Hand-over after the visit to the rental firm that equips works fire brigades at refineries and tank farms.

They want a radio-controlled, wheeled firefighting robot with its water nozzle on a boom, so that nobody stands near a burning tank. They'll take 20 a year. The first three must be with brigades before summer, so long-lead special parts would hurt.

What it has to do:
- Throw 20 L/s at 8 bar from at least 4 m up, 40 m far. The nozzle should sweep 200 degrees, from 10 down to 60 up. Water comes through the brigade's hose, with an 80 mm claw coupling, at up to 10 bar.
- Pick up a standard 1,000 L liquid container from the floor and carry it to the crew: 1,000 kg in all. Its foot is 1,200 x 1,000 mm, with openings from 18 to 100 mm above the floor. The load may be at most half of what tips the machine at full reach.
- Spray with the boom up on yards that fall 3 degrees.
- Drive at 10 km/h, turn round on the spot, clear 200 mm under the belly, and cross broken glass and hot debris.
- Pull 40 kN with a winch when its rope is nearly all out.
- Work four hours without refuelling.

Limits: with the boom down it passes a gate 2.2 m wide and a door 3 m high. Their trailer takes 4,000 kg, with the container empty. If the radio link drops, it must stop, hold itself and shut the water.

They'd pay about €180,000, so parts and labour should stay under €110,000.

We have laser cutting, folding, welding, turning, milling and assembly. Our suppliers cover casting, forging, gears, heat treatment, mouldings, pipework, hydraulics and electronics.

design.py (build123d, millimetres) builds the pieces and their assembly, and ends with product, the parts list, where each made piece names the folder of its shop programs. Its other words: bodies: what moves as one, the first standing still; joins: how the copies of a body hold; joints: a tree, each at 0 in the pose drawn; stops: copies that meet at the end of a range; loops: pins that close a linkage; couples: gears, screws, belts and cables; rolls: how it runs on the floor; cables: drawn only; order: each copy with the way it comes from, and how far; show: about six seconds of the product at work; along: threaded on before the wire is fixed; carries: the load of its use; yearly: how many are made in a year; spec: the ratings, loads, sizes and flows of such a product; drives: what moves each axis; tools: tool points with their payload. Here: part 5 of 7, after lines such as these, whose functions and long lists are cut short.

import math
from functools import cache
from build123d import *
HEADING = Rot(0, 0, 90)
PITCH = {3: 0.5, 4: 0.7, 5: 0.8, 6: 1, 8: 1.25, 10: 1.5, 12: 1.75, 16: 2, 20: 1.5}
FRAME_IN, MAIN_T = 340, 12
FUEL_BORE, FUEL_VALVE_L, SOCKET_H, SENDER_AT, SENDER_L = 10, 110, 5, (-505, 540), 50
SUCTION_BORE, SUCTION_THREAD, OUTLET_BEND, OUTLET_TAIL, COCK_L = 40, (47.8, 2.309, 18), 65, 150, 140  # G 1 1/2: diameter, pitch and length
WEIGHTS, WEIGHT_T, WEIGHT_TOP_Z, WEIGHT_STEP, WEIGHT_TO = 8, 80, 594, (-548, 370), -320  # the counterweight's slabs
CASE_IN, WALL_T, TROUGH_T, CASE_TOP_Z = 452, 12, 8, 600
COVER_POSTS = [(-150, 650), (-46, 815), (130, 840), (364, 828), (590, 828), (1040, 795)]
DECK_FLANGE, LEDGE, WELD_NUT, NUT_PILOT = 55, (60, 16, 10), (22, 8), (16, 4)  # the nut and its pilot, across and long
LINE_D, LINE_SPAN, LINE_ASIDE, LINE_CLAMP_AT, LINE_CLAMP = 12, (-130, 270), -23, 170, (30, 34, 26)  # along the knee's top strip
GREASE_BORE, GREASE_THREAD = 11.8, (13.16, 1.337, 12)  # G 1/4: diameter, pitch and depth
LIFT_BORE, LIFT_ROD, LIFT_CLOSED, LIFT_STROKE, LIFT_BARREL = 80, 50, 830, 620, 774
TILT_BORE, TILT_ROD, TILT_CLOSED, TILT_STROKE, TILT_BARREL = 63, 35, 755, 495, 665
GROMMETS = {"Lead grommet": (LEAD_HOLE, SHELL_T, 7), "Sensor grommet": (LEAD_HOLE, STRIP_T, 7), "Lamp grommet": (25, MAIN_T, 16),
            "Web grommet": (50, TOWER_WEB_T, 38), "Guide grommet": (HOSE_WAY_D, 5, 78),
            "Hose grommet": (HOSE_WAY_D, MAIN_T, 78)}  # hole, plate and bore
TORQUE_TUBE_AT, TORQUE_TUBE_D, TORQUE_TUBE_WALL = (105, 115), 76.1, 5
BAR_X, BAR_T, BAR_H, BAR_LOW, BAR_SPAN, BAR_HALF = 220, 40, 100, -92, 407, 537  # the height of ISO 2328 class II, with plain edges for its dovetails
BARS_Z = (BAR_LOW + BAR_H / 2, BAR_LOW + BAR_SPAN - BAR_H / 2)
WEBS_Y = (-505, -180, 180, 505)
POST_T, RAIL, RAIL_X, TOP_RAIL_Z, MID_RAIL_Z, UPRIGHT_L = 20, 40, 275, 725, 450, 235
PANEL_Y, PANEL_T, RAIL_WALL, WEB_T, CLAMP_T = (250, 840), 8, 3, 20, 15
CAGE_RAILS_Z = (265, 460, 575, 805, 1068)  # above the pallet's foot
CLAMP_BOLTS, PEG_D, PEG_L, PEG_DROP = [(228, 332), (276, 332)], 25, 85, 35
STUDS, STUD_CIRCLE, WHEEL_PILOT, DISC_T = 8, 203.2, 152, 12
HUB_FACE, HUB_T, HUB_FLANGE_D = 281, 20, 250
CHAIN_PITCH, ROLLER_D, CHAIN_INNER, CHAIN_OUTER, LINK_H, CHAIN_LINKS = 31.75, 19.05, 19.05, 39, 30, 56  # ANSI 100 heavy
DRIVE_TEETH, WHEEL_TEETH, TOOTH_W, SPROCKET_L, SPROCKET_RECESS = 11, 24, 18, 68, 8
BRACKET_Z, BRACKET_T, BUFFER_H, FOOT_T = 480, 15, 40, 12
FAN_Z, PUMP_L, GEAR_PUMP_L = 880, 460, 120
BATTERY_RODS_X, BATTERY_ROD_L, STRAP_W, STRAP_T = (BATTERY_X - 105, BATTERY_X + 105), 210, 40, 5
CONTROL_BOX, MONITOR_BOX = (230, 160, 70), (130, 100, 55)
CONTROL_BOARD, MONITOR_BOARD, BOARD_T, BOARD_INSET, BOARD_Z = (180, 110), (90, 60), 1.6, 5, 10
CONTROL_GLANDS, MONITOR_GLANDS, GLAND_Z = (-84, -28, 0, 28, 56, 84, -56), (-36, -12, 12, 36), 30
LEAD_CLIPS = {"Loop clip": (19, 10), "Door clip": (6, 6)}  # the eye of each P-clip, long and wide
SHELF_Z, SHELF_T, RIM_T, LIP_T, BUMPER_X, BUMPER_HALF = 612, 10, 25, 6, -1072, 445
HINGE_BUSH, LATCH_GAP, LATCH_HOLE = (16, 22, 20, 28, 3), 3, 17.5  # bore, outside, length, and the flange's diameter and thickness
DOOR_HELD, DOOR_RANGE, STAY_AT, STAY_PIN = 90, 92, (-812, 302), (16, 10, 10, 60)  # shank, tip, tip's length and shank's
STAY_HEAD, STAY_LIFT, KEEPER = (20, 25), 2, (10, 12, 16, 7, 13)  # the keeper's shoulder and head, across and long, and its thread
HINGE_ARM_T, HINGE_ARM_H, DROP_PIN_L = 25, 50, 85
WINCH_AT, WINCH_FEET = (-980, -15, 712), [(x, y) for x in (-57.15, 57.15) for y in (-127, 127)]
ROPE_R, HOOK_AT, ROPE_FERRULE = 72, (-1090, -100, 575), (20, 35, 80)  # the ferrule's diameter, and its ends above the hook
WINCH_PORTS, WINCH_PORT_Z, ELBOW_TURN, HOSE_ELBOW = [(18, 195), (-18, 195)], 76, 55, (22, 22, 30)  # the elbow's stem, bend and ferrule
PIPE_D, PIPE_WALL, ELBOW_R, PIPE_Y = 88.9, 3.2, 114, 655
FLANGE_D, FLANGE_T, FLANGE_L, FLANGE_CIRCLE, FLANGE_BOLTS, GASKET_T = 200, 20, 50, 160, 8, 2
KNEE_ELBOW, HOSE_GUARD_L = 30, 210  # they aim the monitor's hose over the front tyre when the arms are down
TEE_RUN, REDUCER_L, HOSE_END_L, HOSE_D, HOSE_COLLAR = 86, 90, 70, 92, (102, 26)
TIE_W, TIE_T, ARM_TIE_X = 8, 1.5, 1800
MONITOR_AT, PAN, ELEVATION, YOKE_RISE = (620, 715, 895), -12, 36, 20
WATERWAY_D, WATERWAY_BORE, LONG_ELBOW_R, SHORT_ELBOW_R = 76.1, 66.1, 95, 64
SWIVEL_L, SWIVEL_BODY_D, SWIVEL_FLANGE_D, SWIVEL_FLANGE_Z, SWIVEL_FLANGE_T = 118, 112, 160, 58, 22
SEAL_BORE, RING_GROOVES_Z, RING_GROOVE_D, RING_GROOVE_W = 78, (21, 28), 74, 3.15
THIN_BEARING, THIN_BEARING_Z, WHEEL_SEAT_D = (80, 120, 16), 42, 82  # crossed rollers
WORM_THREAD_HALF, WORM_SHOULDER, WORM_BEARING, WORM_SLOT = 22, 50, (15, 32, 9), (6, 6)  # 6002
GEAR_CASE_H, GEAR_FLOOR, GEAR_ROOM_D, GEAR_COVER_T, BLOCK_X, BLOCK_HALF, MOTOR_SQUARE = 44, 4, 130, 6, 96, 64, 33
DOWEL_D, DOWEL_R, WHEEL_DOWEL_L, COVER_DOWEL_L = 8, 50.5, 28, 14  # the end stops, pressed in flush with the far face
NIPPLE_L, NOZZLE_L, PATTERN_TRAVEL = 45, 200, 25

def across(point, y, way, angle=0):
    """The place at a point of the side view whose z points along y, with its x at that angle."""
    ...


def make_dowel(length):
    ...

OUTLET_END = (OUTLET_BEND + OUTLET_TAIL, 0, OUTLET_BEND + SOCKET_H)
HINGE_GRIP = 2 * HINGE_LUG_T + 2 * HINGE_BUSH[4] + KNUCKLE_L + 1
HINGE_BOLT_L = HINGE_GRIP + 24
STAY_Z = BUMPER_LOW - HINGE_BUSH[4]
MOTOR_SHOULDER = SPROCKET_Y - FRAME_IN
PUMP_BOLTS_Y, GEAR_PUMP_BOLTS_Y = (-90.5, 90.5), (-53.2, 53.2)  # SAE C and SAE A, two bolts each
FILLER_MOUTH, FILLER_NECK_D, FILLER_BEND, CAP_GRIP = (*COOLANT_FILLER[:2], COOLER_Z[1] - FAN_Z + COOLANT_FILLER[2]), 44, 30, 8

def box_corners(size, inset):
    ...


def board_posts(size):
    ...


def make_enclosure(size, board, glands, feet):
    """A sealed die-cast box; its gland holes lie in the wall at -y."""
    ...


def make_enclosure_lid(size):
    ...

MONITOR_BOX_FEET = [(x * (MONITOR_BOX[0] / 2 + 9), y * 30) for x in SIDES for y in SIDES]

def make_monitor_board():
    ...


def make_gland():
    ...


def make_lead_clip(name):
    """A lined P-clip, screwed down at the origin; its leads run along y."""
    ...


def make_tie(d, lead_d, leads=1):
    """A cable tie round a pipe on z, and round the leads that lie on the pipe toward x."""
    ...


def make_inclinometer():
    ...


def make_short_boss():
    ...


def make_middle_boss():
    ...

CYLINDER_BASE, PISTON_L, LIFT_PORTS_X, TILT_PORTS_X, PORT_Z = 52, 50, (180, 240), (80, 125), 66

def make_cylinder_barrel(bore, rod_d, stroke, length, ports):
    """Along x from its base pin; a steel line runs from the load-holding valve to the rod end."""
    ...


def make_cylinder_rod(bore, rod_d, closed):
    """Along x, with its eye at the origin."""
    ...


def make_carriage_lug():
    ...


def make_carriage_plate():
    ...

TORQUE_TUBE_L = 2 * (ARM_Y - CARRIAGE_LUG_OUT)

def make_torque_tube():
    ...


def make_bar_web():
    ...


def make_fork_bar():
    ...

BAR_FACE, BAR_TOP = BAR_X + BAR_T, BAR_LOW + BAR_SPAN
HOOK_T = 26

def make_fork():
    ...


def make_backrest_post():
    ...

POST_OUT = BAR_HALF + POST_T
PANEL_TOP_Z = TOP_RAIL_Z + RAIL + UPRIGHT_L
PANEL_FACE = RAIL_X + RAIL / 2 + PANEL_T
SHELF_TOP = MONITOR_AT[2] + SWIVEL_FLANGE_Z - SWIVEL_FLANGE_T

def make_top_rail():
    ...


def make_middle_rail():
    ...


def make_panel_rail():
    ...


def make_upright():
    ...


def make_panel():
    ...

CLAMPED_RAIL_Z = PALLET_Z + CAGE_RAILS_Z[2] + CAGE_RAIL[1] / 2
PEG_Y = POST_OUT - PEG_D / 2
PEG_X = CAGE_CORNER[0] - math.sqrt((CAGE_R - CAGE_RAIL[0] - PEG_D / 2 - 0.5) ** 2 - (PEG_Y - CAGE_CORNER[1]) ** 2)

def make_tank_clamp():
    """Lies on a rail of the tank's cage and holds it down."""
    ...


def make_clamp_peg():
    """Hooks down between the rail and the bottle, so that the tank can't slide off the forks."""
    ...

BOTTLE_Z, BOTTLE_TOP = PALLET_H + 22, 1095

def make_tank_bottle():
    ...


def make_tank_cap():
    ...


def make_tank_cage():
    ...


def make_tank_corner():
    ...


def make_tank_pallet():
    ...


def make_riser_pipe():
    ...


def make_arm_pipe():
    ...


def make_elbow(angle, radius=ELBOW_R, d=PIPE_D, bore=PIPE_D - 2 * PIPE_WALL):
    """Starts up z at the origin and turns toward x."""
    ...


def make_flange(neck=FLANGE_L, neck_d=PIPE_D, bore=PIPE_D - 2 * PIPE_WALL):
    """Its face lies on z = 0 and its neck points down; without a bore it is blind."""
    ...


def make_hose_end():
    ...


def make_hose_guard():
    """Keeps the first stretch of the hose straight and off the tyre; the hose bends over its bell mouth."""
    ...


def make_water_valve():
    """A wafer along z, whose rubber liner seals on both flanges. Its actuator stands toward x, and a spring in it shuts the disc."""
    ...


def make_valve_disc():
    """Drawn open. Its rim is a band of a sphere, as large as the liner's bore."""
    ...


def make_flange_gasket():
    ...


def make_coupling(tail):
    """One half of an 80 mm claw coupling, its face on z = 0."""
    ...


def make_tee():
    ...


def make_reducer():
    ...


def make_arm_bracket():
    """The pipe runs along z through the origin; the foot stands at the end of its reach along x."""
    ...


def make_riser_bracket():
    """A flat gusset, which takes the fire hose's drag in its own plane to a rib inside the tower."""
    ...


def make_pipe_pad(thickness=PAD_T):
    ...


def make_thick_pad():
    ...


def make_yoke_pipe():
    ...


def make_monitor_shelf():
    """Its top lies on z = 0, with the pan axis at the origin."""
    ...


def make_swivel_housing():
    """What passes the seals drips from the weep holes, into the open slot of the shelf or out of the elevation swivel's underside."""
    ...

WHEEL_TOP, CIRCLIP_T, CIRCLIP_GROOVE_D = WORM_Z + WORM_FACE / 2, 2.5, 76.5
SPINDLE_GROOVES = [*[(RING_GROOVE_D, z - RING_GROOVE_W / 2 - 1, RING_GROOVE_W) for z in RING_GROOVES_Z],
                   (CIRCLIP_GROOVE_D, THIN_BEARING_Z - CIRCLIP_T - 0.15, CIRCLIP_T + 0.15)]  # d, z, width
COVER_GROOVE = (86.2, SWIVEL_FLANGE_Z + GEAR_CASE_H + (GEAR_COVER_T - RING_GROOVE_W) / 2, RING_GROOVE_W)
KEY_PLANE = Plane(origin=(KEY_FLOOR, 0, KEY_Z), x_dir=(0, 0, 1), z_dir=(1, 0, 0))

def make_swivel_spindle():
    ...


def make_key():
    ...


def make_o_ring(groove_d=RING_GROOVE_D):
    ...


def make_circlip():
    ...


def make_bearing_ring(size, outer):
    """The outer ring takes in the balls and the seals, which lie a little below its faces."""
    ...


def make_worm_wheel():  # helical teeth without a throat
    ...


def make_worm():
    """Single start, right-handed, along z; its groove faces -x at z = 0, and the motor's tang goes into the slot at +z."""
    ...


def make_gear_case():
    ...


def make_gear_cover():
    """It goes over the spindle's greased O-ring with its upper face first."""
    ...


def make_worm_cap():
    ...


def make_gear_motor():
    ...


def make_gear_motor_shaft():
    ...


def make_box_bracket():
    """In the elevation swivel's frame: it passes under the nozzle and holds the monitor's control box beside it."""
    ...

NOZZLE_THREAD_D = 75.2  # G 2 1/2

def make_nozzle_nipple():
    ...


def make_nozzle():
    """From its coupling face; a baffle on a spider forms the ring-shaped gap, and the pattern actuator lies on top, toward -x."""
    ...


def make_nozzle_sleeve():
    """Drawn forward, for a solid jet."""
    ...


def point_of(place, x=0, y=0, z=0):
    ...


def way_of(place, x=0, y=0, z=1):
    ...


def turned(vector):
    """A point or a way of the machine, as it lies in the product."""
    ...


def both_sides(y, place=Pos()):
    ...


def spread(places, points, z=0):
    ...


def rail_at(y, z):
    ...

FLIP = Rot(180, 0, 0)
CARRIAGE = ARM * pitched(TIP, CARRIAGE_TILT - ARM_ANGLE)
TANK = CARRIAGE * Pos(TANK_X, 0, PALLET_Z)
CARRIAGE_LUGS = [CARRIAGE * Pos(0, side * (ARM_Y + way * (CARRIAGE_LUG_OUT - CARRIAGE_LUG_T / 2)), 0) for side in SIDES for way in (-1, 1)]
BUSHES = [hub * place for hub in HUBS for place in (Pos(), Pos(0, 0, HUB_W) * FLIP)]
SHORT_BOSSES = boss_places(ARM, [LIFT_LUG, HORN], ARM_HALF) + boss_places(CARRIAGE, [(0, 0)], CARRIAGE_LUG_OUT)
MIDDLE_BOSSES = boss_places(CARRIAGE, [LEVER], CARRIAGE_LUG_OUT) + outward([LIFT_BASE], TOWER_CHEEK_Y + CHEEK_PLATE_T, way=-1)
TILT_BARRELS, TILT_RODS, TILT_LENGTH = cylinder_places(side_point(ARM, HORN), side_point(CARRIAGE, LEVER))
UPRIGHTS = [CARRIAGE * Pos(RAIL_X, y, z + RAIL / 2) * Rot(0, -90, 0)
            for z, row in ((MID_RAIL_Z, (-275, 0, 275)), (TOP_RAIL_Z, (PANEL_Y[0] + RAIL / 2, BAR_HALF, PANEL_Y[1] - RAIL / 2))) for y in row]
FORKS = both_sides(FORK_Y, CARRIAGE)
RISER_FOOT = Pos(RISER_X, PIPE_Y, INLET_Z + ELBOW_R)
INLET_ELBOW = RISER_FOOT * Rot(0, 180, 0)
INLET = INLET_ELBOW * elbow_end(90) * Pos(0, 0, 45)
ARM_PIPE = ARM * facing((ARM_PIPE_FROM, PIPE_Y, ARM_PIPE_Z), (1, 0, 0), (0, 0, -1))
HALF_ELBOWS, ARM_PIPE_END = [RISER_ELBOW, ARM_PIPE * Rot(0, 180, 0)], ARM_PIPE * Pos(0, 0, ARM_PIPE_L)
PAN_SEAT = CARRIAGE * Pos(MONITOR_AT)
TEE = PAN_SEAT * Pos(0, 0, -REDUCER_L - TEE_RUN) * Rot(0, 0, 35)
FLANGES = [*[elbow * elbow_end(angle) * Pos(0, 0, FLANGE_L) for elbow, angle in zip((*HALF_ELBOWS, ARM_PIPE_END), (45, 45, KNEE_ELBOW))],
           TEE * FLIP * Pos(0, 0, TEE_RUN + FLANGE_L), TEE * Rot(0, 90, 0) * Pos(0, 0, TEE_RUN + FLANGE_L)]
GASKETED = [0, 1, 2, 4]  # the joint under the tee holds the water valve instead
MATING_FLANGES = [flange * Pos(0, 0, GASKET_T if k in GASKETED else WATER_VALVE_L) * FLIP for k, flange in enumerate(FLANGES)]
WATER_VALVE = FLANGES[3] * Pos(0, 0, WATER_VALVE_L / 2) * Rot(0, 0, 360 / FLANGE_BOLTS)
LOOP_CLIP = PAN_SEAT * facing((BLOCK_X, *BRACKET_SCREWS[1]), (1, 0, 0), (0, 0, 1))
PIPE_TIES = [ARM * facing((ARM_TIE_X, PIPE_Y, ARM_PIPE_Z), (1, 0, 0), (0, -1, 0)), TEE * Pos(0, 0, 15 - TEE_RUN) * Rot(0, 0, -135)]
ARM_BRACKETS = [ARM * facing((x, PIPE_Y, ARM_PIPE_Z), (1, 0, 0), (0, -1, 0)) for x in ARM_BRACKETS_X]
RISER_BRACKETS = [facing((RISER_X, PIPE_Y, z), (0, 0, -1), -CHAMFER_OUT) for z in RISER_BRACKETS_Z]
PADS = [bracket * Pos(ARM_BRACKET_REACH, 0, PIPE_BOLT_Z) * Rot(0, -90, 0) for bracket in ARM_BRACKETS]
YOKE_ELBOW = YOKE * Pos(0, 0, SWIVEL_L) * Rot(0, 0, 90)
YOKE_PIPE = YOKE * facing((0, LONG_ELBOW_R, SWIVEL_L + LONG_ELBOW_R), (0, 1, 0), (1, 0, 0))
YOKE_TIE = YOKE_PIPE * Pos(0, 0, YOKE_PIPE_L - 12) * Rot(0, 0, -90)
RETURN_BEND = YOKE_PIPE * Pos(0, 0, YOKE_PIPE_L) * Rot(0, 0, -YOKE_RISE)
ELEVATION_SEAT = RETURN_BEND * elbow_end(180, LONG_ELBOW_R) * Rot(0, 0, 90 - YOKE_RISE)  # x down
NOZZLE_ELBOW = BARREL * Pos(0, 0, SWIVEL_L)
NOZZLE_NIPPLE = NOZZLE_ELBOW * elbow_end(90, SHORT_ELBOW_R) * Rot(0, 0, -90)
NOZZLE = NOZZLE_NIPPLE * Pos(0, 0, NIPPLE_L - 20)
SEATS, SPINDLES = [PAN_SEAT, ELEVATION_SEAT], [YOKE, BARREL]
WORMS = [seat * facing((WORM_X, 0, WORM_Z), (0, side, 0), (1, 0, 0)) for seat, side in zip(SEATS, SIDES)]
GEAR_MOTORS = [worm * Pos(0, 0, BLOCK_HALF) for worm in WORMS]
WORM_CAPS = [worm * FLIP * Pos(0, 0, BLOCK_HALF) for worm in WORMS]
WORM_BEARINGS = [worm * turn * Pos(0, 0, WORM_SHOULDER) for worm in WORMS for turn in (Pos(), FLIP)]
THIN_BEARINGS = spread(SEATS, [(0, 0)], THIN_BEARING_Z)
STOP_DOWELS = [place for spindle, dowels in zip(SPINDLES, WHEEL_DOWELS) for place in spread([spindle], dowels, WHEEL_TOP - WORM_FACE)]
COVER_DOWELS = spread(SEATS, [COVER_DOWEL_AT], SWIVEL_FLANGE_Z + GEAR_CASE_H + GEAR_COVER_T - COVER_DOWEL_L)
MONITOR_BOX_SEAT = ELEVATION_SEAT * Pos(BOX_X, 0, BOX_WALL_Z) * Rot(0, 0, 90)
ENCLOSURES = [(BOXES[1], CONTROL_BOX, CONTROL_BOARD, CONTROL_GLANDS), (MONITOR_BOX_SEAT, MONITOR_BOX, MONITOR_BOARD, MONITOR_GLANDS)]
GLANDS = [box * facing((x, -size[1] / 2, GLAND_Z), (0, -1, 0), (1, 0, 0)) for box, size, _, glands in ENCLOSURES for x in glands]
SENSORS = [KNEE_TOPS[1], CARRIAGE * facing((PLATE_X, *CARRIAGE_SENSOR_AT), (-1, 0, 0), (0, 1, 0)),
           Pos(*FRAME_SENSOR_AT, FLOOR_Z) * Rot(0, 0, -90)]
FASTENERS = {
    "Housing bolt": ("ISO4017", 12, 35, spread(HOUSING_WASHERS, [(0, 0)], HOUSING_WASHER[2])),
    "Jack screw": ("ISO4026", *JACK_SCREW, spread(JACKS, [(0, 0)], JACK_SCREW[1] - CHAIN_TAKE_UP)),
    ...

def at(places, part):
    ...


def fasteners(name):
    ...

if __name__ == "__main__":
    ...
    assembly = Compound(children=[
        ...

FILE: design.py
        *at(TILT_BARRELS, make_cylinder_barrel(TILT_BORE, TILT_ROD, TILT_STROKE, TILT_BARREL, TILT_PORTS_X)),  # Tilt barrel
        *at(TILT_RODS, make_cylinder_rod(TILT_BORE, TILT_ROD, TILT_CLOSED)),  # Tilt rod
        *at(CARRIAGE_LUGS, make_carriage_lug()),  # Carriage lug
        *at(SHORT_BOSSES[8:], make_short_boss()),  # Carriage boss
        *at(MIDDLE_BOSSES[:4], make_middle_boss()),  # Lever boss
        HEADING * CARRIAGE * make_carriage_plate(),  # Carriage plate-1
        HEADING * CARRIAGE * across(TORQUE_TUBE_AT, -TORQUE_TUBE_L / 2, 1) * make_torque_tube(),  # Torque tube-1
        *at([CARRIAGE * Pos(0, y, 0) for y in WEBS_Y], make_bar_web()),  # Bar web
        *at([CARRIAGE * Pos(BAR_X + BAR_T / 2, 0, z) for z in BARS_Z], make_fork_bar()),  # Fork bar
        *at(FORKS, make_fork()),  # Fork
        *at(both_sides(BAR_HALF + POST_T / 2, CARRIAGE), make_backrest_post()),  # Backrest post
        HEADING * rail_at(-POST_OUT, TOP_RAIL_Z) * make_top_rail(),  # Top rail-1
        HEADING * rail_at(-BAR_HALF, MID_RAIL_Z) * make_middle_rail(),  # Middle rail-1
        HEADING * rail_at(PANEL_Y[0], PANEL_TOP_Z) * make_panel_rail(),  # Panel rail-1
        *at(UPRIGHTS, make_upright()),  # Upright
        HEADING * CARRIAGE * Pos(PANEL_FACE, 0, 0) * make_panel(),  # Panel-1
        *at(both_sides(POST_OUT + CLAMP_T / 2, CARRIAGE), make_tank_clamp()),  # Tank clamp
        *at(both_sides(PEG_Y, CARRIAGE * Pos(PEG_X, 0, CLAMPED_RAIL_Z - PEG_DROP)), make_clamp_peg()),  # Clamp peg
        HEADING * TANK * make_tank_pallet(),  # Tank pallet-1
        HEADING * TANK * make_tank_cage(),  # Tank cage-1
        HEADING * TANK * make_tank_bottle(),  # Tank bottle-1
        HEADING * TANK * make_tank_cap(),  # Tank cap-1
        *at([TANK * Rot(0, 0, turn) * place for turn in (0, 180) for place in (Pos(), Pos(0, 0, BOTTLE_Z + CAGE_RAILS_Z[0] - 8) * FLIP)], make_tank_corner()),  # Tank corner
        HEADING * RISER_FOOT * make_riser_pipe(),  # Riser pipe-1
        HEADING * INLET_ELBOW * make_elbow(90),  # Inlet elbow-1
        HEADING * INLET * make_coupling(45),  # Inlet coupling-1
        HEADING * INLET * FLIP * make_coupling(80),  # Hose coupling-1
        HEADING * ARM_PIPE * make_arm_pipe(),  # Arm pipe-1
        *at(HALF_ELBOWS, make_elbow(45)),  # Half elbow
        HEADING * ARM_PIPE_END * make_elbow(KNEE_ELBOW),  # Knee elbow-1
        *at(FLANGES, make_flange()),  # Flange
        *at([FLANGES[k] for k in GASKETED], make_flange_gasket()),  # Flange gasket

        *at(MATING_FLANGES[:4], make_hose_end()),  # Hose end
        HEADING * MATING_FLANGES[2] * make_hose_guard(),  # Hose guard-1
        HEADING * WATER_VALVE * make_water_valve(),  # Water valve-1
        HEADING * WATER_VALVE * make_valve_disc(),  # Valve disc-1
        *at(PIPE_TIES, make_tie(PIPE_D, 6)),  # Pipe tie
        HEADING * YOKE_TIE * make_tie(WATERWAY_D, 9, 2),  # Yoke tie-1
        HEADING * LOOP_CLIP * make_lead_clip("Loop clip"),  # Loop clip-1
        HEADING * MATING_FLANGES[4] * make_flange(bore=0),  # Blind flange-1
        *at(ARM_BRACKETS, make_arm_bracket()),  # Arm bracket
        *at(RISER_BRACKETS, make_riser_bracket()),  # Riser bracket
        HEADING * PADS[0] * make_thick_pad(),  # Thick pad-1
        *at(PADS[1:], make_pipe_pad()),  # Pipe pad
        HEADING * TEE * make_tee(),  # Tee-1
        HEADING * PAN_SEAT * Pos(0, 0, -REDUCER_L) * make_reducer(),  # Reducer pipe-1
        HEADING * PAN_SEAT * Pos(0, 0, SHELF_TOP - MONITOR_AT[2]) * make_monitor_shelf(),  # Monitor shelf-1
        *at(SEATS, make_swivel_housing()),  # Swivel housing
        *at(SPINDLES, make_swivel_spindle()),  # Swivel spindle
        *at([spindle * Pos(0, 0, z + width / 2) for spindle in SPINDLES for _, z, width in SPINDLE_GROOVES[:2]], make_o_ring()),  # O ring
        *at(spread(SPINDLES, [(0, 0)], COVER_GROOVE[1] + RING_GROOVE_W / 2), make_o_ring(COVER_GROOVE[0])),  # Cover O ring
        *at(spread(SPINDLES, [(0, 0)], THIN_BEARING_Z - CIRCLIP_T), make_circlip()),  # Circlip
        *at(THIN_BEARINGS, make_bearing_ring(THIN_BEARING, True)),  # Swivel outer ring
        *at(THIN_BEARINGS, make_bearing_ring(THIN_BEARING, False)),  # Swivel inner ring
        *at([spindle * Location(KEY_PLANE) for spindle in SPINDLES], make_key()),  # Key
        *at(SPINDLES, make_worm_wheel()),  # Worm wheel
        *at(STOP_DOWELS, make_dowel(WHEEL_DOWEL_L)),  # Wheel dowel
        *at(COVER_DOWELS, make_dowel(COVER_DOWEL_L)),  # Cover dowel
        *at(SEATS, make_gear_case()),  # Gear case
        *at(spread(SEATS, [(0, 0)], SWIVEL_FLANGE_Z + GEAR_CASE_H), make_gear_cover()),  # Gear cover
        *at(WORMS, make_worm()),  # Worm
        *at(WORM_BEARINGS, make_bearing_ring(WORM_BEARING, True)),  # Worm outer ring
        *at(WORM_BEARINGS, make_bearing_ring(WORM_BEARING, False)),  # Worm inner ring
        *at(WORM_CAPS, make_worm_cap()),  # Worm cap
        *at(GEAR_MOTORS, make_gear_motor()),  # Gear motor
        *at(GEAR_MOTORS, make_gear_motor_shaft()),  # Gear motor shaft
        HEADING * YOKE_ELBOW * make_elbow(90, LONG_ELBOW_R, WATERWAY_D, WATERWAY_BORE),  # Yoke elbow-1
        HEADING * YOKE_PIPE * make_yoke_pipe(),  # Yoke pipe-1
        HEADING * RETURN_BEND * make_elbow(180, LONG_ELBOW_R, WATERWAY_D, WATERWAY_BORE),  # Return bend-1
        HEADING * NOZZLE_ELBOW * make_elbow(90, SHORT_ELBOW_R, WATERWAY_D, WATERWAY_BORE),  # Nozzle elbow-1
        HEADING * NOZZLE_NIPPLE * make_nozzle_nipple(),  # Nozzle nipple-1
        HEADING * NOZZLE * make_nozzle(),  # Nozzle-1
        HEADING * NOZZLE * make_nozzle_sleeve(),  # Nozzle sleeve-1
        HEADING * ELEVATION_SEAT * make_box_bracket(),  # Box bracket-1
        HEADING * MONITOR_BOX_SEAT * make_enclosure(MONITOR_BOX, MONITOR_BOARD, MONITOR_GLANDS, MONITOR_BOX_FEET),  # Monitor box-1
        HEADING * MONITOR_BOX_SEAT * Pos(0, 0, BOARD_Z) * make_monitor_board(),  # Monitor board-1
        HEADING * MONITOR_BOX_SEAT * Pos(0, 0, MONITOR_BOX[2] - 4) * make_enclosure_lid(MONITOR_BOX),  # Monitor lid-1
        *at(GLANDS, make_gland()),  # Gland
        *at(SENSORS, make_inclinometer()),  # Inclinometer
        *fasteners("Housing bolt"),  # Housing bolt
        *fasteners("Jack screw"),  # Jack screw
        *fasteners("Axle bolt"),  # Axle bolt
        *fasteners("Wheel nut"),  # Wheel nut
        *fasteners("Motor bolt"),  # Motor bolt
        *fasteners("Sprocket bolt"),  # Sprocket bolt
        *fasteners("Service bolt"),  # Service bolt
        *fasteners("Tank cover bolt"),  # Tank cover bolt
        *fasteners("Shield bolt"),  # Shield bolt
        *fasteners("Side cover bolt"),  # Side cover bolt
        *fasteners("Deck bolt"),  # Deck bolt
        *fasteners("Hood bolt"),  # Hood bolt
        *fasteners("Mount nut"),  # Mount nut
        *fasteners("Pump bolt"),  # Pump bolt
        *fasteners("Gear pump bolt"),  # Gear pump bolt
        *fasteners("Cooler bolt"),  # Cooler bolt
        *fasteners("Unit bolt"),  # Unit bolt
        *fasteners("Valve bolt"),  # Valve bolt
        *fasteners("Strainer bolt"),  # Strainer bolt
        *fasteners("Battery nut"),  # Battery nut
        *fasteners("Camera bolt"),  # Camera bolt
        *fasteners("Visor screw"),  # Visor screw
        *fasteners("Clip screw"),  # Clip screw
        *fasteners("Lamp bolt"),  # Lamp bolt
        *fasteners("Tail lamp screw"),  # Tail lamp screw
        *fasteners("Aerial screw"),  # Aerial screw
        *fasteners("Hinge nut"),  # Hinge nut
        *fasteners("Winch bolt"),  # Winch bolt
        *fasteners("Flag bolt"),  # Flag bolt
        *fasteners("Post bolt"),  # Post bolt
        *fasteners("Fork screw"),  # Fork screw
        *fasteners("Clamp bolt"),  # Clamp bolt
        *fasteners("Pipe bolt"),  # Pipe bolt
        *fasteners("Flange bolt"),  # Flange bolt
        *fasteners("Wafer bolt"),  # Wafer bolt
        *fasteners("Flange nut"),  # Flange nut
        *fasteners("Shelf bolt"),  # Shelf bolt
        *fasteners("Shelf nut"),  # Shelf nut
        *fasteners("Monitor screw"),  # Monitor screw
        *fasteners("Gear case screw"),  # Gear case screw
        *fasteners("Gear cover screw"),  # Gear cover screw
        *fasteners("Worm screw"),  # Worm screw
        *fasteners("Box bracket screw"),  # Box bracket screw
        *fasteners("Box screw"),  # Box screw
        *fasteners("Board screw"),  # Board screw
        *fasteners("Lid screw"),  # Lid screw
        *fasteners("Sensor screw"),  # Sensor screw
        *fasteners("Line screw"),  # Line screw
    ])


def made(name, material, finish, folder=None):
    return {name: {"folder": folder or name.lower().replace(" ", "_").replace("-", "_"), "material": material, "finish": finish}}


def bought(name, what, material, finish, kg, **more):
    return {name: {"bought": what, "material": material, "finish": finish, "grams": round(kg * 1000), **more}}


def thread(d, start, end, male=False, pitch=None):
    return {"male": male, "d": d, "pitch": pitch or PITCH[d], "from": start, "to": end}


S235, S355, STAINLESS, ALLOY, ALUMINIUM = "mild steel S235", "structural steel S355", "stainless steel 304", "alloy steel 42CrMo4", "aluminium 6061-T6"
C45, DUCTILE, BRONZE = "steel C45", "ductile iron", "phosphor bronze"
RED, BLACK, WHITE = "#c8202a paint", "#1c1d1f paint", "white paint"

PIECES = {}
for names, material, finish in (
        (["Main plate", "Floor", "Nose plate", "Engine bracket", "Chain trough", "Case wall", "Tower cheek", "Tower web", "Tower cap", "Door",
          "Door post", "Hinge arm", "Tow eye", "Hinge lug", "Door quadrant", "Long boss", "Arm tube", "Root cheek", "Knee cheek",
          "Knee back", "Knee top", "Knee belly", "Cross tube", "Arm hub", "Hub", "Jack block", "Bumper shelf"], S355, RED),
        (["Tie tube", "Lug", "Camera lug", "Tank rib", "Battery tray", "Case top", "Cover post", "Service cover", "Tank lid", "Deck", "Deck front",
          "Long louvre", "Short louvre", "Deck handle", "Hood", "Grille", "Door top",
          "Bumper rim", "Bumper lip", "Hinge knuckle", "Door handle", "Camera visor", "Step", "Arm stud", "Thick pad", "Pipe pad",
          "Tail block", "Tail gusset", "Counterweight", "Deck ledge", "Baffle", "Hose guide", "Tank cover", "Drain boss", "Tower stud",
          "Step tread", "Tie-down ring", "Exhaust collar", "Knee lug",
          *[f"{hand} {piece}" for hand in ("Right", "Left") for piece in ("tank floor", "tower back", "lower shell", "upper shell", "side cover")]],
         S235, RED),
        (["Carriage lug", "Carriage plate", "Torque tube", "Bar web", "Fork bar", "Backrest post", "Panel", "Monitor shelf",
          "Tank clamp", "Clamp peg"], S355, BLACK),
        (["Top rail", "Middle rail", "Panel rail", "Upright", "Box bracket"], S235, BLACK),
        (["Riser pipe", "Arm pipe", "Arm bracket", "Riser bracket"], STAINLESS, WHITE),
        (["Heat shield", "Stay pin"], STAINLESS, "stainless steel"),
        (["Pivot pin", "Base pin", "Arm pin", "Carriage pin"], ALLOY, "ground steel"),
        (["Axle"], ALLOY, RED),
        (["Distance tube"], S355, "steel"),
        (["Wheel sprocket", "Drive sprocket", "Axle spacer", "End washer", "Motor washer", "Worm"], C45, "blackened steel"),
        (["Pin flag", "Battery strap"], S235, "zinc steel"),
        (["Bush", "Worm wheel"], BRONZE, "bronze"),
        (["Swivel housing", "Swivel spindle", "Yoke pipe"], STAINLESS, RED),
        (["Gear case", "Gear cover", "Worm cap"], ALUMINIUM, RED),
        (["Axle housing"], DUCTILE, RED),
        (["Service gasket", "Tank gasket"], "rubber NBR", "black rubber"),
        (["Control board", "Monitor board"], "FR4", "green")):
    for name in names:
        PIECES |= made(name, material, finish)
for name, finish, folder in (("Inner pivot boss", RED, "pivot_boss"), ("Outer pivot boss", BLACK, "pivot_boss"), ("Tower boss", RED, "middle_boss"),
                             ("Lever boss", BLACK, "middle_boss"),
                             ("Arm boss", RED, "short_boss"), ("Carriage boss", BLACK, "short_boss")):
    PIECES |= made(name, S355, finish, folder)
for name, (standard, d, length, _) in FASTENERS.items():
    PIECES[name] = {"bought": f"{standard} M{d}" + f"x{length}" * bool(length)}

WHEEL = "solid skid-steer wheel 33x12-20, eight holes on 203.2"
DIESEL = "liquid-cooled four-cylinder diesel engine 3.6 L, 55 kW at 2400 rpm, with flywheel coupling, SAE C pump plate, fan, starter, 24 V 55 A alternator, " \
         "and senders for oil pressure, coolant temperature and speed"
DRIVE_MOTOR = "radial-piston hydraulic motor 560 cm3, 350 bar, with spring-applied brake and shaft DIN 5480 W 60 x 2 x 30 x 28"
LIFT_CYLINDER = f"hydraulic cylinder {LIFT_BORE}/{LIFT_ROD} x {LIFT_STROKE} with load-holding valve, eyes for 40 mm pins, 210 bar"
TILT_CYLINDER = f"hydraulic cylinder {TILT_BORE}/{TILT_ROD} x {TILT_STROKE} with load-holding valve, eyes for 40 mm pins, 210 bar"
WINCH_UNIT = "winch 45 kN with hydraulic gear motor, brake and 25 m of rope"
TAPER_BEARING = "taper roller bearing 30214, 70 x 125 x 26.25"
SWIVEL_BEARING = "stainless sealed crossed roller bearing 80 x 120 x 16, static rating 42 kN"
GEAR_MOTOR = "planetary gear motor 36 mm, 24 V 55 W, 240 rpm, 1.6 Nm, with multi-turn absolute encoder (SSI), IP67"
FOG_NOZZLE = "electric jet and fog nozzle with 2.5 inch BSP thread, 20 L/s at 8 bar, with gasket and 24 V 10 W pattern actuator with absolute encoder (SSI)"
BUTTERFLY = "wafer butterfly valve DN80 PN16, EPDM liner, with 24 V 30 W spring-return actuator, 40 Nm, 5 s, CAN"
COOLER_PACK = "radiator and oil cooler pack with fan shroud, filler neck and 1 bar cap"
IBC, COUPLING = "intermediate bulk container 1000 L", "claw coupling 80: weld-on half and hose half"
WORK_LAMP, TAIL_LAMP, STOP = "LED work lamp 24 V 18 W", "tail lamp 24 V 5 W", "emergency stop button 22 mm, 2 NC, 10 A"
for entry in (
        bought("Tyre", WHEEL, "rubber NR", "#2b2a28 rubber", 98), bought("Rim", WHEEL, "steel", BLACK, 36),
        bought("Wheel stud", "wheel stud M16 x 52, class 10.9", "steel", "zinc steel", 0.08,
               threads=[thread(16, (0, 0, 0), (0, 0, HUB_T), True), thread(16, (0, 0, HUB_T + 6), (0, 0, 52), True)]),
        bought("Bearing cup", TAPER_BEARING, "bearing steel 100Cr6", "ground steel", 0.412),
        bought("Bearing cone", TAPER_BEARING, "bearing steel 100Cr6", "ground steel", 0.838),
        bought("Axle seal", "rotary shaft seal 100 x 130 x 12, NBR", "rubber NBR", "black rubber", 0.08),
        bought("Axle shim", "shim ring DIN 988 70 x 90, chosen from 1 to 2 thick in steps of 0.1", "steel", "steel", 0.025),
        bought("Housing washer", "hardened washer EN 14399-5 M12", "steel", "zinc steel", 0.008),
        bought("Chain", f"pre-stretched heavy roller chain ANSI 100HE, 172 kN, {CHAIN_LINKS} pitches", "steel", "grey steel", 7.6),
        bought("Drive motor", DRIVE_MOTOR, "cast iron", "#3a5f8a paint", 42),
        bought("Drive shaft", DRIVE_MOTOR, "steel", "ground steel", 5.7,
               threads=[thread(12, (0, 0, MOTOR_SHOULDER + SPROCKET_L - 1), (0, 0, MOTOR_SHOULDER + SPROCKET_L - 27))]),
        *[bought(name, "screw plug DIN 910 M20 x 1.5 with sealing ring", "steel", "zinc steel", 0.06,
                 threads=[thread(20, (0, 0, 0), (0, 0, -WALL_T), True, 1.5)]) for name in ("Level plug", "Drain plug")],
        bought("Filler", "weld-in filler neck 60 with dipstick and splash-proof vented cap", "steel", BLACK, 0.7),
        bought("Hose nipple", "weld-in hose nipple 25", "steel", "steel", 0.12),
        bought("Fuel outlet", "weld-in tank flange M20 x 1.5", "steel", "steel", 0.32, threads=[thread(20, (0, 0, SOCKET_H), (0, 0, -MAIN_T))]),
        bought("Fuel valve", f"fuel solenoid valve 24 V 10 W, normally closed, M20 x 1.5, bore {FUEL_BORE}", "brass", "brass", 0.6,
               threads=[thread(20, (0, 0, 0), (0, 0, -14), True)]),
        bought("Oil outlet", "weld-in suction elbow DN40 with G 1 1/2 thread", "steel", "steel", 1.3,
               threads=[thread(SUCTION_THREAD[0], OUTLET_END, (OUTLET_END[0] - SUCTION_THREAD[2], *OUTLET_END[1:]), True, SUCTION_THREAD[1])]),
        bought("Oil cock", "full-bore ball cock G 1 1/2 with hose tail and lockable lever", "brass", "brass", 1.5,
               threads=[thread(SUCTION_THREAD[0], (0, 0, -SUCTION_THREAD[2]), (0, 0, 0), pitch=SUCTION_THREAD[1])]),
        bought("Strainer", "in-line suction strainer DN40, 150 L/min, 125 micron, with screw-off bowl", "aluminium", "#2458a6 paint", 2.2),
        *[bought(name, f"{what}, 0.5 to 4.5 V, M20 x 1.5", STAINLESS, "stainless steel", 0.12, threads=[thread(20, (0, 0, 0), (0, 0, -MAIN_T), True)])
          for name, what in (("Fuel sender", "hydrostatic level sender 0.1 bar"), ("Oil sender", "oil temperature sender"))],
        bought("Hinge bush", "flanged bronze bush {} x {} x {}".format(*HINGE_BUSH), "bronze", "bronze", 0.037),
        *[bought(name, f"hinge bolt M16 x {HINGE_BOLT_L} with plain shank and grease nipple, class 10.9", "steel", "zinc steel", 0.22,
                 threads=[thread(16, (0, 0, 4 - HINGE_GRIP), (0, 0, -HINGE_BOLT_L), True)]) for name in ("Lower hinge bolt", "Upper hinge bolt")],
        bought("Stay keeper", "shoulder screw ISO 7379 {} x {}, M8".format(*KEEPER), "steel", "zinc steel", 0.022,
               threads=[thread(8, (0, 0, 0), (0, 0, -KEEPER[4]), True)]),
        bought("Spare line", f"hydraulic steel tube {LINE_D} x 1.5 with blanking caps", "steel", "zinc steel", 0.22),
        bought("Line clamp", f"half of a pipe clamp DIN 3015 for {LINE_D} mm tube", "PP", "#2a7fc0 plastic", 0.01),
        bought("Weld nut", "round weld nut M10 with a pilot {} x {}".format(*NUT_PILOT), "steel", RED, 0.023,
               threads=[thread(10, (0, 0, -NUT_PILOT[1]), (0, 0, WELD_NUT[1]))]),
        bought("Engine", DIESEL, "cast iron", "#55606b paint", 330,
               threads=[thread(16, (0, y, 0), (-28, y, 0)) for y in PUMP_BOLTS_Y]),
        bought("Engine mount", "rubber buffer 75 x 40 with two M12 studs", "rubber NR and steel", "black rubber", 0.35,
               threads=[thread(12, (0, 0, 0), (0, 0, -BRACKET_T), True), thread(12, (0, 0, BUFFER_H), (0, 0, BUFFER_H + 28), True)]),
        bought("Tandem pump", "tandem swash-plate pump 2 x 40 cm3, 350 bar, SAE C flange, with charge pump, its pressure sender and four 24 V 20 W coils",
               "cast iron", "#33373b paint", 62,
               threads=[thread(10, (PUMP_L, y, 0), (PUMP_L - 19, y, 0)) for y in GEAR_PUMP_BOLTS_Y]),
        bought("Gear pump", "gear pump 28 cm3, 230 bar, SAE A flange", "cast iron", "#33373b paint", 8),
        bought("Cooler", COOLER_PACK, "aluminium", BLACK, 34,
               threads=[thread(FILLER_NECK_D, (*FILLER_MOUTH[:2], FILLER_MOUTH[2] - CAP_GRIP), FILLER_MOUTH, True, 2)]),
        bought("Radiator cap", COOLER_PACK, "steel", "zinc steel", 0.08, threads=[thread(FILLER_NECK_D, (0, 0, -CAP_GRIP), (0, 0, 0), pitch=2)]),
        bought("Silencer", "exhaust silencer 140 x 300 with insulating jacket", "steel", "grey steel", 7),
        bought("Air cleaner", "dry air cleaner 160 x 300", "PA6", "black plastic", 3),
        bought("Filter", "spin-on filter with head and bypass, 100 L/min, for fuel or return oil", "steel", "#2458a6 paint", 2.5),
        bought("Valve block", "three-section proportional valve block 70 L/min with twin work ports, 210 bar relief, brake valve and 24 V 20 W coils",
               "cast iron", "#33373b paint", 28),
        bought("Battery", "lead-acid battery 12 V 74 Ah", "PP and lead", "black plastic", 18),
        bought("Post cover", "battery terminal clamp with rubber boot", "brass and rubber", "black rubber", 0.09),
        bought("Link fuse", "battery terminal clamp with covered 300 A fuse", "brass and PA6", "#c8202a plastic", 0.18),
        bought("Battery rod", f"stud M8 x {BATTERY_ROD_L}", "steel", "zinc steel", 0.08,
               threads=[thread(8, (0, 0, z), (0, 0, z + 30), True) for z in (0, BATTERY_ROD_L - 30)]),
        bought("Isolator", "battery isolator switch 24 V 250 A", "PA6", "#c8202a plastic", 0.4),
        bought("Receiver", "radio control receiver 24 V 3 W with CAN, video link and two safety stop relays", "aluminium", "#d9a400 paint", 0.9),
        bought("Fuse box", "fuse and relay box 24 V with CAN and stop contactor 40 A", "PA6", "black plastic", 2),
        *[bought(f"{name} box", f"die-cast enclosure IP67 {size[0]} x {size[1]} x {size[2]}", "aluminium", "#6b6e70 paint", kg,
                 threads=[*[thread(3, (x, y, BOARD_Z), (x, y, BOARD_Z - 7)) for x, y in board_posts(board)],
                          *[thread(4, (x, y, size[2] - 4), (x, y, size[2] - 16)) for x, y in box_corners(size, 7)],
                          *[thread(16, (x, -size[1] / 2, GLAND_Z), (x, 5 - size[1] / 2, GLAND_Z), pitch=1.5) for x in glands]])
          | bought(f"{name} lid", f"die-cast enclosure lid {size[0]} x {size[1]} with gasket", "aluminium", "#6b6e70 paint", kg / 3)
          for name, kg, (_, size, board, glands) in zip(("Control", "Monitor"), (1.1, 0.45), ENCLOSURES)],
        bought("Gland", "cable gland M16 x 1.5 for 5 to 10 mm", "PA6", "black plastic", 0.008,
               threads=[thread(16, (0, 0, 0), (0, 0, -8), True, 1.5)]),
        bought("Inclinometer", "two-axis inclinometer 24 V 0.5 W with CAN", "aluminium", "black plastic", 0.12),
        bought("Camera", "driving camera 24 V 3 W, IP68", "aluminium", BLACK, 0.45, threads=[thread(10, (0, 0, 0), (0, 0, 20))]),
        bought("Work lamp", WORK_LAMP, "aluminium", BLACK, 0.5), bought("Work lens", WORK_LAMP, "PC", "#fff3dc plastic", 0.03),
        bought("Tail lamp", TAIL_LAMP, "ABS", "black plastic", 0.12), bought("Amber glass", TAIL_LAMP, "PC", "#d9731a plastic", 0.03),
        bought("Red glass", TAIL_LAMP, "PC", "#7a1016 plastic", 0.04),
        bought("Aerial", "whip aerial 433 MHz with foot and stay", "glass fibre", "white plastic", 0.7),
        bought("Stop button", STOP, "PA6", "#d81f2a plastic", 0.04, threads=[thread(22, (0, 0, 0), (0, 0, -16), True, 1.5)]),
        bought("Stop contacts", "contact block 2 NC 10 A with M22 nut", "PA6", "black plastic", 0.04,
               threads=[thread(22, (0, 0, 0), (0, 0, -13), pitch=1.5)]),
        bought("Grommet", "oval rubber grommet 84 x 34", "rubber EPDM", "black rubber", 0.02),
        *[bought(name, f"rubber-lined P-clip {long} x {wide} for an M5 screw", "stainless steel and rubber", "black rubber", 0.008)
          for name, (long, wide) in LEAD_CLIPS.items()],
        *[bought(name, f"cable tie {TIE_W} x {length}", "PA6", "black plastic", 0.005) for name, length in (("Pipe tie", 370), ("Yoke tie", 300))],
        bought("Hose elbow", "90 deg hose fitting DN10 with swivel nut and M20 x 1.5 adapter", "steel", "zinc steel", 0.16,
               threads=[thread(20, (0, 0, 0), (0, 0, -12), True)]),
        *[bought(name, f"rubber grommet for a {hole} mm hole in {plate} mm plate, bore {bore}", "rubber CR", "black rubber",
                 (hole ** 2 - bore ** 2) * (plate + 6) / 1e6) for name, (hole, plate, bore) in GROMMETS.items()],
        bought("Drop pin", f"drop pin 16 x {DROP_PIN_L} with ring, class 10.9", "steel", "zinc steel", 0.2),
        bought("Winch frame", WINCH_UNIT, "aluminium and steel", "#303234 paint", 27,
               threads=[thread(10, (x, y, SHELF_Z - WINCH_AT[2]), (x, y, SHELF_Z - WINCH_AT[2] + 22)) for x, y in WINCH_FEET]
               + [thread(20, (x, y, WINCH_PORT_Z), (x, y, WINCH_PORT_Z - 14)) for x, y in WINCH_PORTS]),
        bought("Winch drum", WINCH_UNIT, "steel", "zinc steel", 16),
        bought("Hook", "eye hook 3/8 in, 45 kN, on a thimble with swaged ferrule", "steel", "brass", 0.85),
        bought("Grease nipple", "grease nipple DIN 71412 A G 1/4", "steel", "zinc steel", 0.013,
               threads=[thread(GREASE_THREAD[0], (0, 0, 0), (0, 0, -6.5), True, GREASE_THREAD[1])]),
        bought("Lift barrel", LIFT_CYLINDER, "steel", BLACK, 14), bought("Lift rod", LIFT_CYLINDER, "steel, hard chromed", "chrome", 14),
        bought("Tilt barrel", TILT_CYLINDER, "steel", BLACK, 11), bought("Tilt rod", TILT_CYLINDER, "steel, hard chromed", "chrome", 7.5),
        bought("Fork", "forged fork 100 x 35 x 1000, 1000 kg, with square hooks for 40 mm bars", "steel", BLACK, 41,
               threads=[thread(12, (BAR_X + BAR_T / 2, 0, BAR_TOP + HOOK_T), (BAR_X + BAR_T / 2, 0, BAR_TOP))]),
        bought("Tank pallet", IBC, "galvanised steel", "#9a968c paint", 20), bought("Tank cage", IBC, "galvanised steel", "#8d9092 paint", 20),
        bought("Tank bottle", IBC, "HDPE", "#f0ede6 plastic", 15.5),
        bought("Tank cap", IBC, "HDPE", "black plastic", 0.3), bought("Tank corner", IBC, "HDPE", "black plastic", 0.3),
        bought("Inlet elbow", "butt-weld elbow 90 deg DN80, EN 10253", STAINLESS, WHITE, 1.2),
        bought("Half elbow", "butt-weld elbow 45 deg DN80, EN 10253", STAINLESS, WHITE, 0.6),
        bought("Knee elbow", f"butt-weld elbow {KNEE_ELBOW} deg DN80, EN 10253", STAINLESS, WHITE, 0.4),
        bought("Tee", "butt-weld tee DN80, EN 10253", STAINLESS, WHITE, 1.5),
        bought("Reducer pipe", "butt-weld taper DN80 to DN65, EN 10253", STAINLESS, WHITE, 0.7),
        bought("Flange", "weld-neck flange DN80 PN16, EN 1092-1", STAINLESS, WHITE, 4),
        bought("Blind flange", "blind flange DN80 PN16, EN 1092-1", STAINLESS, "stainless steel", 4.6),
        bought("Flange gasket", "full-face flange gasket DN80 PN16, 2 mm, EN 1514-1", "rubber EPDM", "black rubber", 0.06),
        bought("Hose end", "flanged end of a DN80 PN16 corrugated EPDM hose with wire helix and stainless braid, least bend radius 160", STAINLESS,
               "stainless steel", 4.5),
        bought("Hose guard", f"crimp-on guard sleeve {HOSE_GUARD_L} long with bell mouth, for DN80 hose", STAINLESS, "stainless steel", 1.5),
        bought("Water valve", BUTTERFLY, "aluminium", "#6b6e70 paint", 5.5), bought("Valve disc", BUTTERFLY, STAINLESS, "stainless steel", 0.7),
        bought("Inlet coupling", COUPLING, STAINLESS, "stainless steel", 1.1), bought("Hose coupling", COUPLING, STAINLESS, "stainless steel", 1.4),
        bought("Yoke elbow", "butt-weld elbow 90 deg DN65, long radius", STAINLESS, RED, 1.3),
        bought("Return bend", "butt-weld return bend 180 deg DN65", STAINLESS, RED, 2.6),
        bought("Nozzle elbow", "butt-weld elbow 90 deg DN65, short radius", STAINLESS, RED, 0.9),
        bought("Nozzle nipple", "weld nipple with 2.5 inch BSP thread", STAINLESS, RED, 0.4,
               threads=[thread(NOZZLE_THREAD_D, (0, 0, NIPPLE_L - 23), (0, 0, NIPPLE_L), True, 2.309)]),
        bought("Nozzle", FOG_NOZZLE, "aluminium", BLACK, 1.7, threads=[thread(NOZZLE_THREAD_D, (0, 0, 0), (0, 0, 20), pitch=2.309)]),
        bought("Nozzle sleeve", FOG_NOZZLE, "aluminium", BLACK, 0.8),
        bought("O ring", "O-ring 74 x 2.5, NBR", "rubber NBR", "black rubber", 0.002), bought("Cover O ring", "O-ring 86 x 2.5, NBR", "rubber NBR",
                "black rubber", 0.002), bought("Circlip", "external circlip 80 x 2.5", "stainless spring steel", "stainless steel", 0.027,
                                               flexible=True),
        bought("Swivel outer ring", SWIVEL_BEARING, "stainless steel", "ground steel", 0.402),
        bought("Swivel inner ring", SWIVEL_BEARING, "stainless steel", "ground steel", 0.298),
        {"Wheel dowel": {"bought": f"ISO2338 {DOWEL_D}x{WHEEL_DOWEL_L}"}, "Cover dowel": {"bought": f"ISO2338 {DOWEL_D}x{COVER_DOWEL_L}"}},
        {"Worm outer ring": {"bought": "BEARING 6002"}, "Worm inner ring": {"bought": "BEARING 6002"}},
        bought("Key", "parallel key DIN 6885 A 6 x 6 x 20", "stainless steel", "stainless steel", 0.005),
        bought("Gear motor", GEAR_MOTOR, "steel", BLACK, 0.6), bought("Gear motor shaft", GEAR_MOTOR, "steel", "steel", 0.04)):
    PIECES |= entry


def copies(name, *numbers):
    return [f"{name}-{number}" for number in numbers]


def lot(name, k, size=1, lots=1):
    """The k-th lot of that size among a piece's copies, counted from 0, or several lots on from it."""
    return copies(name, *range(k * size + 1, (k + lots) * size + 1))


def every(*names):
    return [copy for name in names for copy in lot(name, 0, COUNTS.get(name, 1))]


def pin_set(first, count):
    return [copy for name in ("Pin flag", "Grease nipple", "Flag bolt") for copy in lot(name, first, 1, count)]


COUNTS = {name: len(entry[3]) for name, entry in FASTENERS.items()}
COUNTS |= dict.fromkeys(["Arm tube", "Knee back", "Knee top", "Knee belly", "Arm stud", "Fork bar", "Fork", "Backrest post", "Tank clamp",
                         "Clamp peg", "Tie-down ring", "Spare line", "Hinge knuckle", "Tail gusset", "Hose guide", "Tower stud", "Knee lug",
                         "Hose elbow"], 2)
COUNTS |= dict.fromkeys(["Root cheek", "Knee cheek", "Arm hub", "Arm pin", "Carriage pin", "Carriage lug", "Carriage boss", "Lever boss",
                         "Tank corner", "Weld nut", "Hinge bush", "Line clamp"], 4)
COUNTS |= {"Bush": len(BUSHES), "Arm boss": 8, "Arm bracket": len(ARM_BRACKETS), "Bar web": len(WEBS_Y), "Upright": len(UPRIGHTS),
           "Counterweight": WEIGHTS}
HANDS = ("right", "left")
WHEEL_NAMES = [f"{hand} {end} wheel" for hand in HANDS for end in ("rear", "front")]
TANK_PARTS = every("Tank pallet", "Tank cage", "Tank bottle", "Tank cap", "Tank corner")


def flange_set(k):
    between_flanges = ([*lot("Flange gasket", GASKETED.index(k)), *lot("Flange bolt", GASKETED.index(k), FLANGE_BOLTS)] if k in GASKETED else
                       every("Water valve", "Wafer bolt"))
    return [*lot("Flange", k), *between_flanges, *lot("Flange nut", k, FLANGE_BOLTS)]


def swivel_fixed(k):
    return [copy for name, size in (("Swivel housing", 1), ("Swivel outer ring", 1), ("Gear case", 1), ("Gear cover", 1), ("Gear cover screw", 4),
                                    ("Cover dowel", 1), ("Worm outer ring", 2), ("Worm cap", 1), ("Gear motor", 1), ("Worm screw", 8))
            for copy in lot(name, k, size)]


def swivel_turning(k):
    return [copy for name, size in (("Swivel spindle", 1), ("O ring", 2), ("Cover O ring", 1), ("Circlip", 1), ("Swivel inner ring", 1), ("Key", 1),
                                    ("Worm wheel", 1), ("Wheel dowel", 2)) for copy in lot(name, k, size)]


BODIES = {
    "frame": ["Main plate-1"],
    **{f"{hand} drive": [f"{name}-{k + 1}" for name in ("Drive shaft", "Drive sprocket", "Motor washer", "Sprocket bolt")]
       for k, hand in enumerate(HANDS)},
    **{wheel: [*[f"{name}-{k + 1}" for name in ("Axle", "Hub", "Rim", "Tyre", "Distance tube", "Axle shim", "Axle spacer", "Wheel sprocket",
                                                "End washer", "Axle bolt")],
               *lot("Bearing cone", k, 2), *lot("Wheel stud", k, STUDS), *lot("Wheel nut", k, STUDS)]
       for k, wheel in enumerate(WHEEL_NAMES)},
    "arm": [*every("Arm tube", "Root cheek", "Knee cheek", "Knee back", "Knee top", "Knee belly", "Cross tube", "Step", "Arm stud", "Arm hub",
                   "Bush", "Arm boss", "Arm pin", "Arm pipe", "Arm bracket", "Thick pad", "Sensor grommet", "Step tread", "Tie-down ring",
                   "Spare line", "Line clamp", "Line screw", "Pipe bolt", "Knee lug", "Knee elbow", "Hose guard"),
            *pin_set(4, 4), "Half elbow-2", *flange_set(1), *flange_set(2), *copies("Hose end", 2, 3), *copies("Pipe pad", 1, 2),
            "Pipe tie-1", "Inclinometer-1", *lot("Sensor screw", 0, 2)],
    "carriage": [*every("Carriage lug", "Carriage boss", "Lever boss", "Carriage pin", "Carriage plate", "Torque tube", "Bar web", "Fork bar",
                        "Fork", "Fork screw", "Backrest post", "Post bolt", "Top rail", "Middle rail",
                        "Panel rail", "Upright", "Panel", "Tank clamp", "Clamp peg", "Clamp bolt", "Monitor shelf", "Shelf bolt", "Shelf nut",
                        "Monitor screw", "Tee", "Reducer pipe", "Blind flange", "Loop clip"),
                 *pin_set(8, 4), *TANK_PARTS, *flange_set(3), *flange_set(4), "Hose end-4", *swivel_fixed(0), "Inclinometer-2",
                 *lot("Sensor screw", 1, 2), "Camera-3", "Camera bolt-3", "Clip screw-2", "Pipe tie-2"],
    "valve disc": ["Valve disc-1"],
    **{f"{hand} {axis} {part}": [f"{axis.title()} {part}-{k + 1}"] for axis in ("lift", "tilt") for k, hand in enumerate(HANDS)
       for part in ("barrel", "rod")},
    "yoke": [*swivel_turning(0), *swivel_fixed(1), *every("Yoke elbow", "Yoke pipe", "Return bend", "Gear case screw", "Box bracket",
                                                          "Box bracket screw", "Monitor box", "Monitor board", "Monitor lid", "Box screw", "Yoke tie"),
             *every("Board screw")[-4:], *lot("Lid screw", 1, 4), *lot("Gland", len(CONTROL_GLANDS), 1, len(MONITOR_GLANDS))],
    "nozzle": [*swivel_turning(1), *every("Nozzle elbow", "Nozzle nipple", "Nozzle")],
    "sleeve": ["Nozzle sleeve-1"],
    **{f"{axis} worm": [f"Worm-{k + 1}", f"Gear motor shaft-{k + 1}", *lot("Worm inner ring", k, 2)] for k, axis in enumerate(("pan", "elevation"))},
    "door": [*every("Door", "Door post", "Grille", "Door top", "Bumper shelf", "Bumper rim", "Bumper lip", "Hinge knuckle", "Hinge arm",
                    "Door handle", "Camera visor", "Hinge bush", "Stay keeper", "Stop button", "Stop contacts",
                    "Winch frame", "Winch bolt", "Hose elbow", "Visor screw", "Door clip"),
             "Grommet-1", "Camera-2", "Camera bolt-2", "Lead grommet-2", "Clip screw-1"],
    "stay pin": ["Stay pin-1"],
    "drop pin": ["Drop pin-1"],
    "drum": ["Winch drum-1"],
    "hook": ["Hook-1"],
}


def joined(how, first, *others):
    return [[first, other, how] for other in others]


def welded(first, *others):
    return joined("weld", first, *others)


def welded_in_row(*row):
    return [[a, b, "weld"] for a, b in zip(row, row[1:])]

# Steel is MAG welded; the stainless water way is TIG welded, with 309L wire where the riser's brackets meet the tower.
JOINS = [
    *welded("Floor-1", "Nose plate-1", "Battery tray-1", "Tail block-1", "Exhaust collar-1", *every("Counterweight")),
    *welded("Tail block-1", *every("Tail gusset")),
    *welded("Main plate-1", "Camera lug-1", "Fuel outlet-1"), *welded("Main plate-2", "Oil outlet-1", *every("Hose guide")),
    *welded("Baffle-1", "Tie tube-1", "Main plate-1", "Main plate-2"),
    *welded("Deck-1", "Deck front-1", "Deck handle-1", *copies("Long louvre", 1, 2), *copies("Short louvre", 1, 2), *every("Weld nut")),
    *welded_in_row("Bumper lip-1", "Bumper rim-1", "Bumper shelf-1", "Door-1", "Door top-1"),
    *welded_in_row("Door-1", "Hinge arm-1", "Hinge knuckle-2"), *welded("Door-1", "Grille-1", "Door handle-1"),
    *welded("Hinge knuckle-1", "Bumper shelf-1", "Bumper lip-1"),
    *welded("Door post-1", "Door-1", "Bumper shelf-1"),
    *welded("Right tower back-1", *copies("Hinge lug", 1, 2), *every("Tower stud")),
    *welded("Left tower back-1", *copies("Hinge lug", 3, 4, 5)), *welded("Door quadrant-1", "Left tower back-1", "Tail block-1"),
    *welded("Left lower shell-1", *copies("Riser bracket", 1, 2), *copies("Tank rib", 6, 7)),
    *welded("Cross tube-1", "Knee cheek-1", "Knee cheek-3", "Step-1"), *welded("Step-1", "Step tread-1"), *welded("Arm tube-2", "Thick pad-1"),
    *welded("Knee cheek-4", *copies("Pipe pad", 1, 2)),
    *welded("Carriage plate-1", *every("Carriage lug", "Bar web")), *welded("Torque tube-1", *copies("Carriage lug", 1, 3)),
    *welded("Top rail-1", *every("Backrest post", "Upright")), *welded("Middle rail-1", *every("Backrest post"), *lot("Upright", 0, 3)),
    *welded("Panel rail-1", *lot("Upright", 1, 3)), *welded("Panel-1", "Top rail-1", "Panel rail-1"),
    *joined("rests", "Tank pallet-1", *every("Fork")),
    *welded_in_row("Inlet coupling-1", "Inlet elbow-1", "Riser pipe-1", "Half elbow-1", "Flange-1"),
    *welded("Riser pipe-1", *copies("Riser bracket", 1, 2)),
    *welded_in_row("Flange-2", "Half elbow-2", "Arm pipe-1", "Knee elbow-1", "Flange-3"), *welded("Arm pipe-1", *every("Arm bracket")),
    *welded("Tee-1", "Flange-4", "Flange-5"), *welded_in_row("Tee-1", "Reducer pipe-1", "Swivel housing-1"),
    *welded_in_row("Swivel spindle-1", "Yoke elbow-1", "Yoke pipe-1", "Return bend-1", "Swivel housing-2"),
    *welded_in_row("Swivel spindle-2", "Nozzle elbow-1", "Nozzle nipple-1"),
    *joined("crimp", "Hose end-3", "Hose guard-1"),
    *joined("clamp", "Battery-1", *copies("Post cover", 1, 2)), *joined("clamp", "Battery-2", "Link fuse-1", "Post cover-3"),
    *joined("tie", "Pipe tie-1", "Arm pipe-1"), *joined("tie", "Pipe tie-2", "Tee-1"), *joined("tie", "Yoke tie-1", "Yoke pipe-1"),
]
PIN_NAMES = [*copies("Pivot pin", 1, 2), *copies("Base pin", 1, 2), *every("Arm pin", "Carriage pin")]
RIB_NAMES = lot("Tank rib", 0, 3), lot("Tank rib", 3, 1, 5)
for k, pin in enumerate(PIN_NAMES):
    JOINS += welded(pin, f"Pin flag-{k + 1}")
for k, hand in enumerate(HANDS):
    n = k + 1
    floor, back, lower, upper = [f"{hand.title()} {piece}-1" for piece in ("tank floor", "tower back", "lower shell", "upper shell")]
    JOINS += welded(f"Main plate-{n}", "Floor-1", "Nose plate-1", "Tie tube-1", *lot("Lug", k, 2), *lot("Lug", k + 2, 2),
                    *lot("Engine bracket", k, 2), *lot("Cover post", k, len(COVER_POSTS)), *lot("Deck ledge", k, 2), floor, back,
                    *[f"{name}-{n}" for name in ("Hose nipple", "Chain trough", "Case top", "Tank lid", "Tower cap", "Inner pivot boss", "Long boss")])
    JOINS += welded(f"Case wall-{n}", f"Chain trough-{n}", f"Case top-{n}", *lot("Jack block", k, 2))
    JOINS += welded(lower, floor, back, upper) + welded(back, floor, upper, f"Tow eye-{n}")
    JOINS += welded(f"Tank lid-{n}", floor, back, lower, f"Filler-{n}", f"Tower cheek-{n}") + welded(f"Tower cheek-{n}", f"Outer pivot boss-{n}",
            f"Tower boss-{n}")
    JOINS += welded(f"Tower web-{n}", f"Main plate-{n}", f"Tower cheek-{n}", f"Tank lid-{n}", f"Tower cap-{n}") + welded(f"Tower cap-{n}",
            f"Tower cheek-{n}", back, upper)
    JOINS += welded(f"Main plate-{n}", *RIB_NAMES[k]) + welded(back, *RIB_NAMES[k])
    JOINS += welded(f"Arm tube-{n}", f"Knee back-{n}")
    for cheek in (2 * k, 2 * k + 1):
        JOINS += welded(f"Root cheek-{cheek + 1}", f"Arm tube-{n}", f"Arm hub-{2 * k + 1}")
        JOINS += welded(f"Knee cheek-{cheek + 1}", *[f"{name}-{n}" for name in ("Arm tube", "Knee back", "Knee top", "Knee belly")],
                        f"Arm hub-{2 * n}", *lot("Arm boss", cheek, 2))
    JOINS += welded(f"Knee cheek-{2 * n}", f"Arm stud-{n}", f"Tie-down ring-{n}", f"Knee lug-{n}") + welded(f"Fork bar-{n}", *every("Bar web"))
    JOINS += welded(floor, f"Drain boss-{n}") + welded(f"Tank clamp-{n}", f"Clamp peg-{n}") + joined("clamp", f"Line clamp-{2 * n}", f"Spare line-{n}")
    JOINS += joined("press", f"Hinge knuckle-{n}", *lot("Hinge bush", k, 2)) + joined("press", f"Worm-{n}", *lot("Worm inner ring", k, 2))
    JOINS += joined("press", f"Swivel spindle-{n}", f"Swivel inner ring-{n}") + joined("press", f"Gear cover-{n}", f"Cover dowel-{n}")
    JOINS += joined("press", f"Worm wheel-{n}", *lot("Wheel dowel", k, 2))
for k in range(4):
    n = k + 1
    JOINS += welded(f"Axle-{n}", f"Hub-{n}") + joined("press", f"Axle-{n}", *lot("Bearing cone", k, 2)) + joined("press", f"Axle housing-{n}",
            *lot("Bearing cup", k, 2), f"Axle seal-{n}")
    JOINS += joined("press", f"Arm hub-{n}", *lot("Bush", k, 2)) + welded(f"Carriage lug-{n}", f"Carriage boss-{n}", f"Lever boss-{n}")


def hinge(name, on, moves, at, axis=(0, -1, 0), **more):
    return {"name": name, "type": "hinge", "on": on, "moves": moves, "at": turned(at), "axis": turned(axis), **more}


def slide(name, on, moves, place, axis, span):
    return {"name": name, "type": "slide", "on": on, "moves": moves, "at": turned(point_of(place)), "axis": turned(way_of(place, *axis)),
            "range": span}


ROPE_L, STAY_DROP, WATER_SHUT = 25000, STAY_Z + STAY_PIN[3] - SHELF_Z, 90
ROPE_LEAVES = (*HOOK_AT[:2], HOOK_AT[2] + ROPE_FERRULE[2] + 10)
ROPE_RATIO = math.radians(ROPE_R)  # of the full drum, 21 kN; the first layer pulls 45 kN
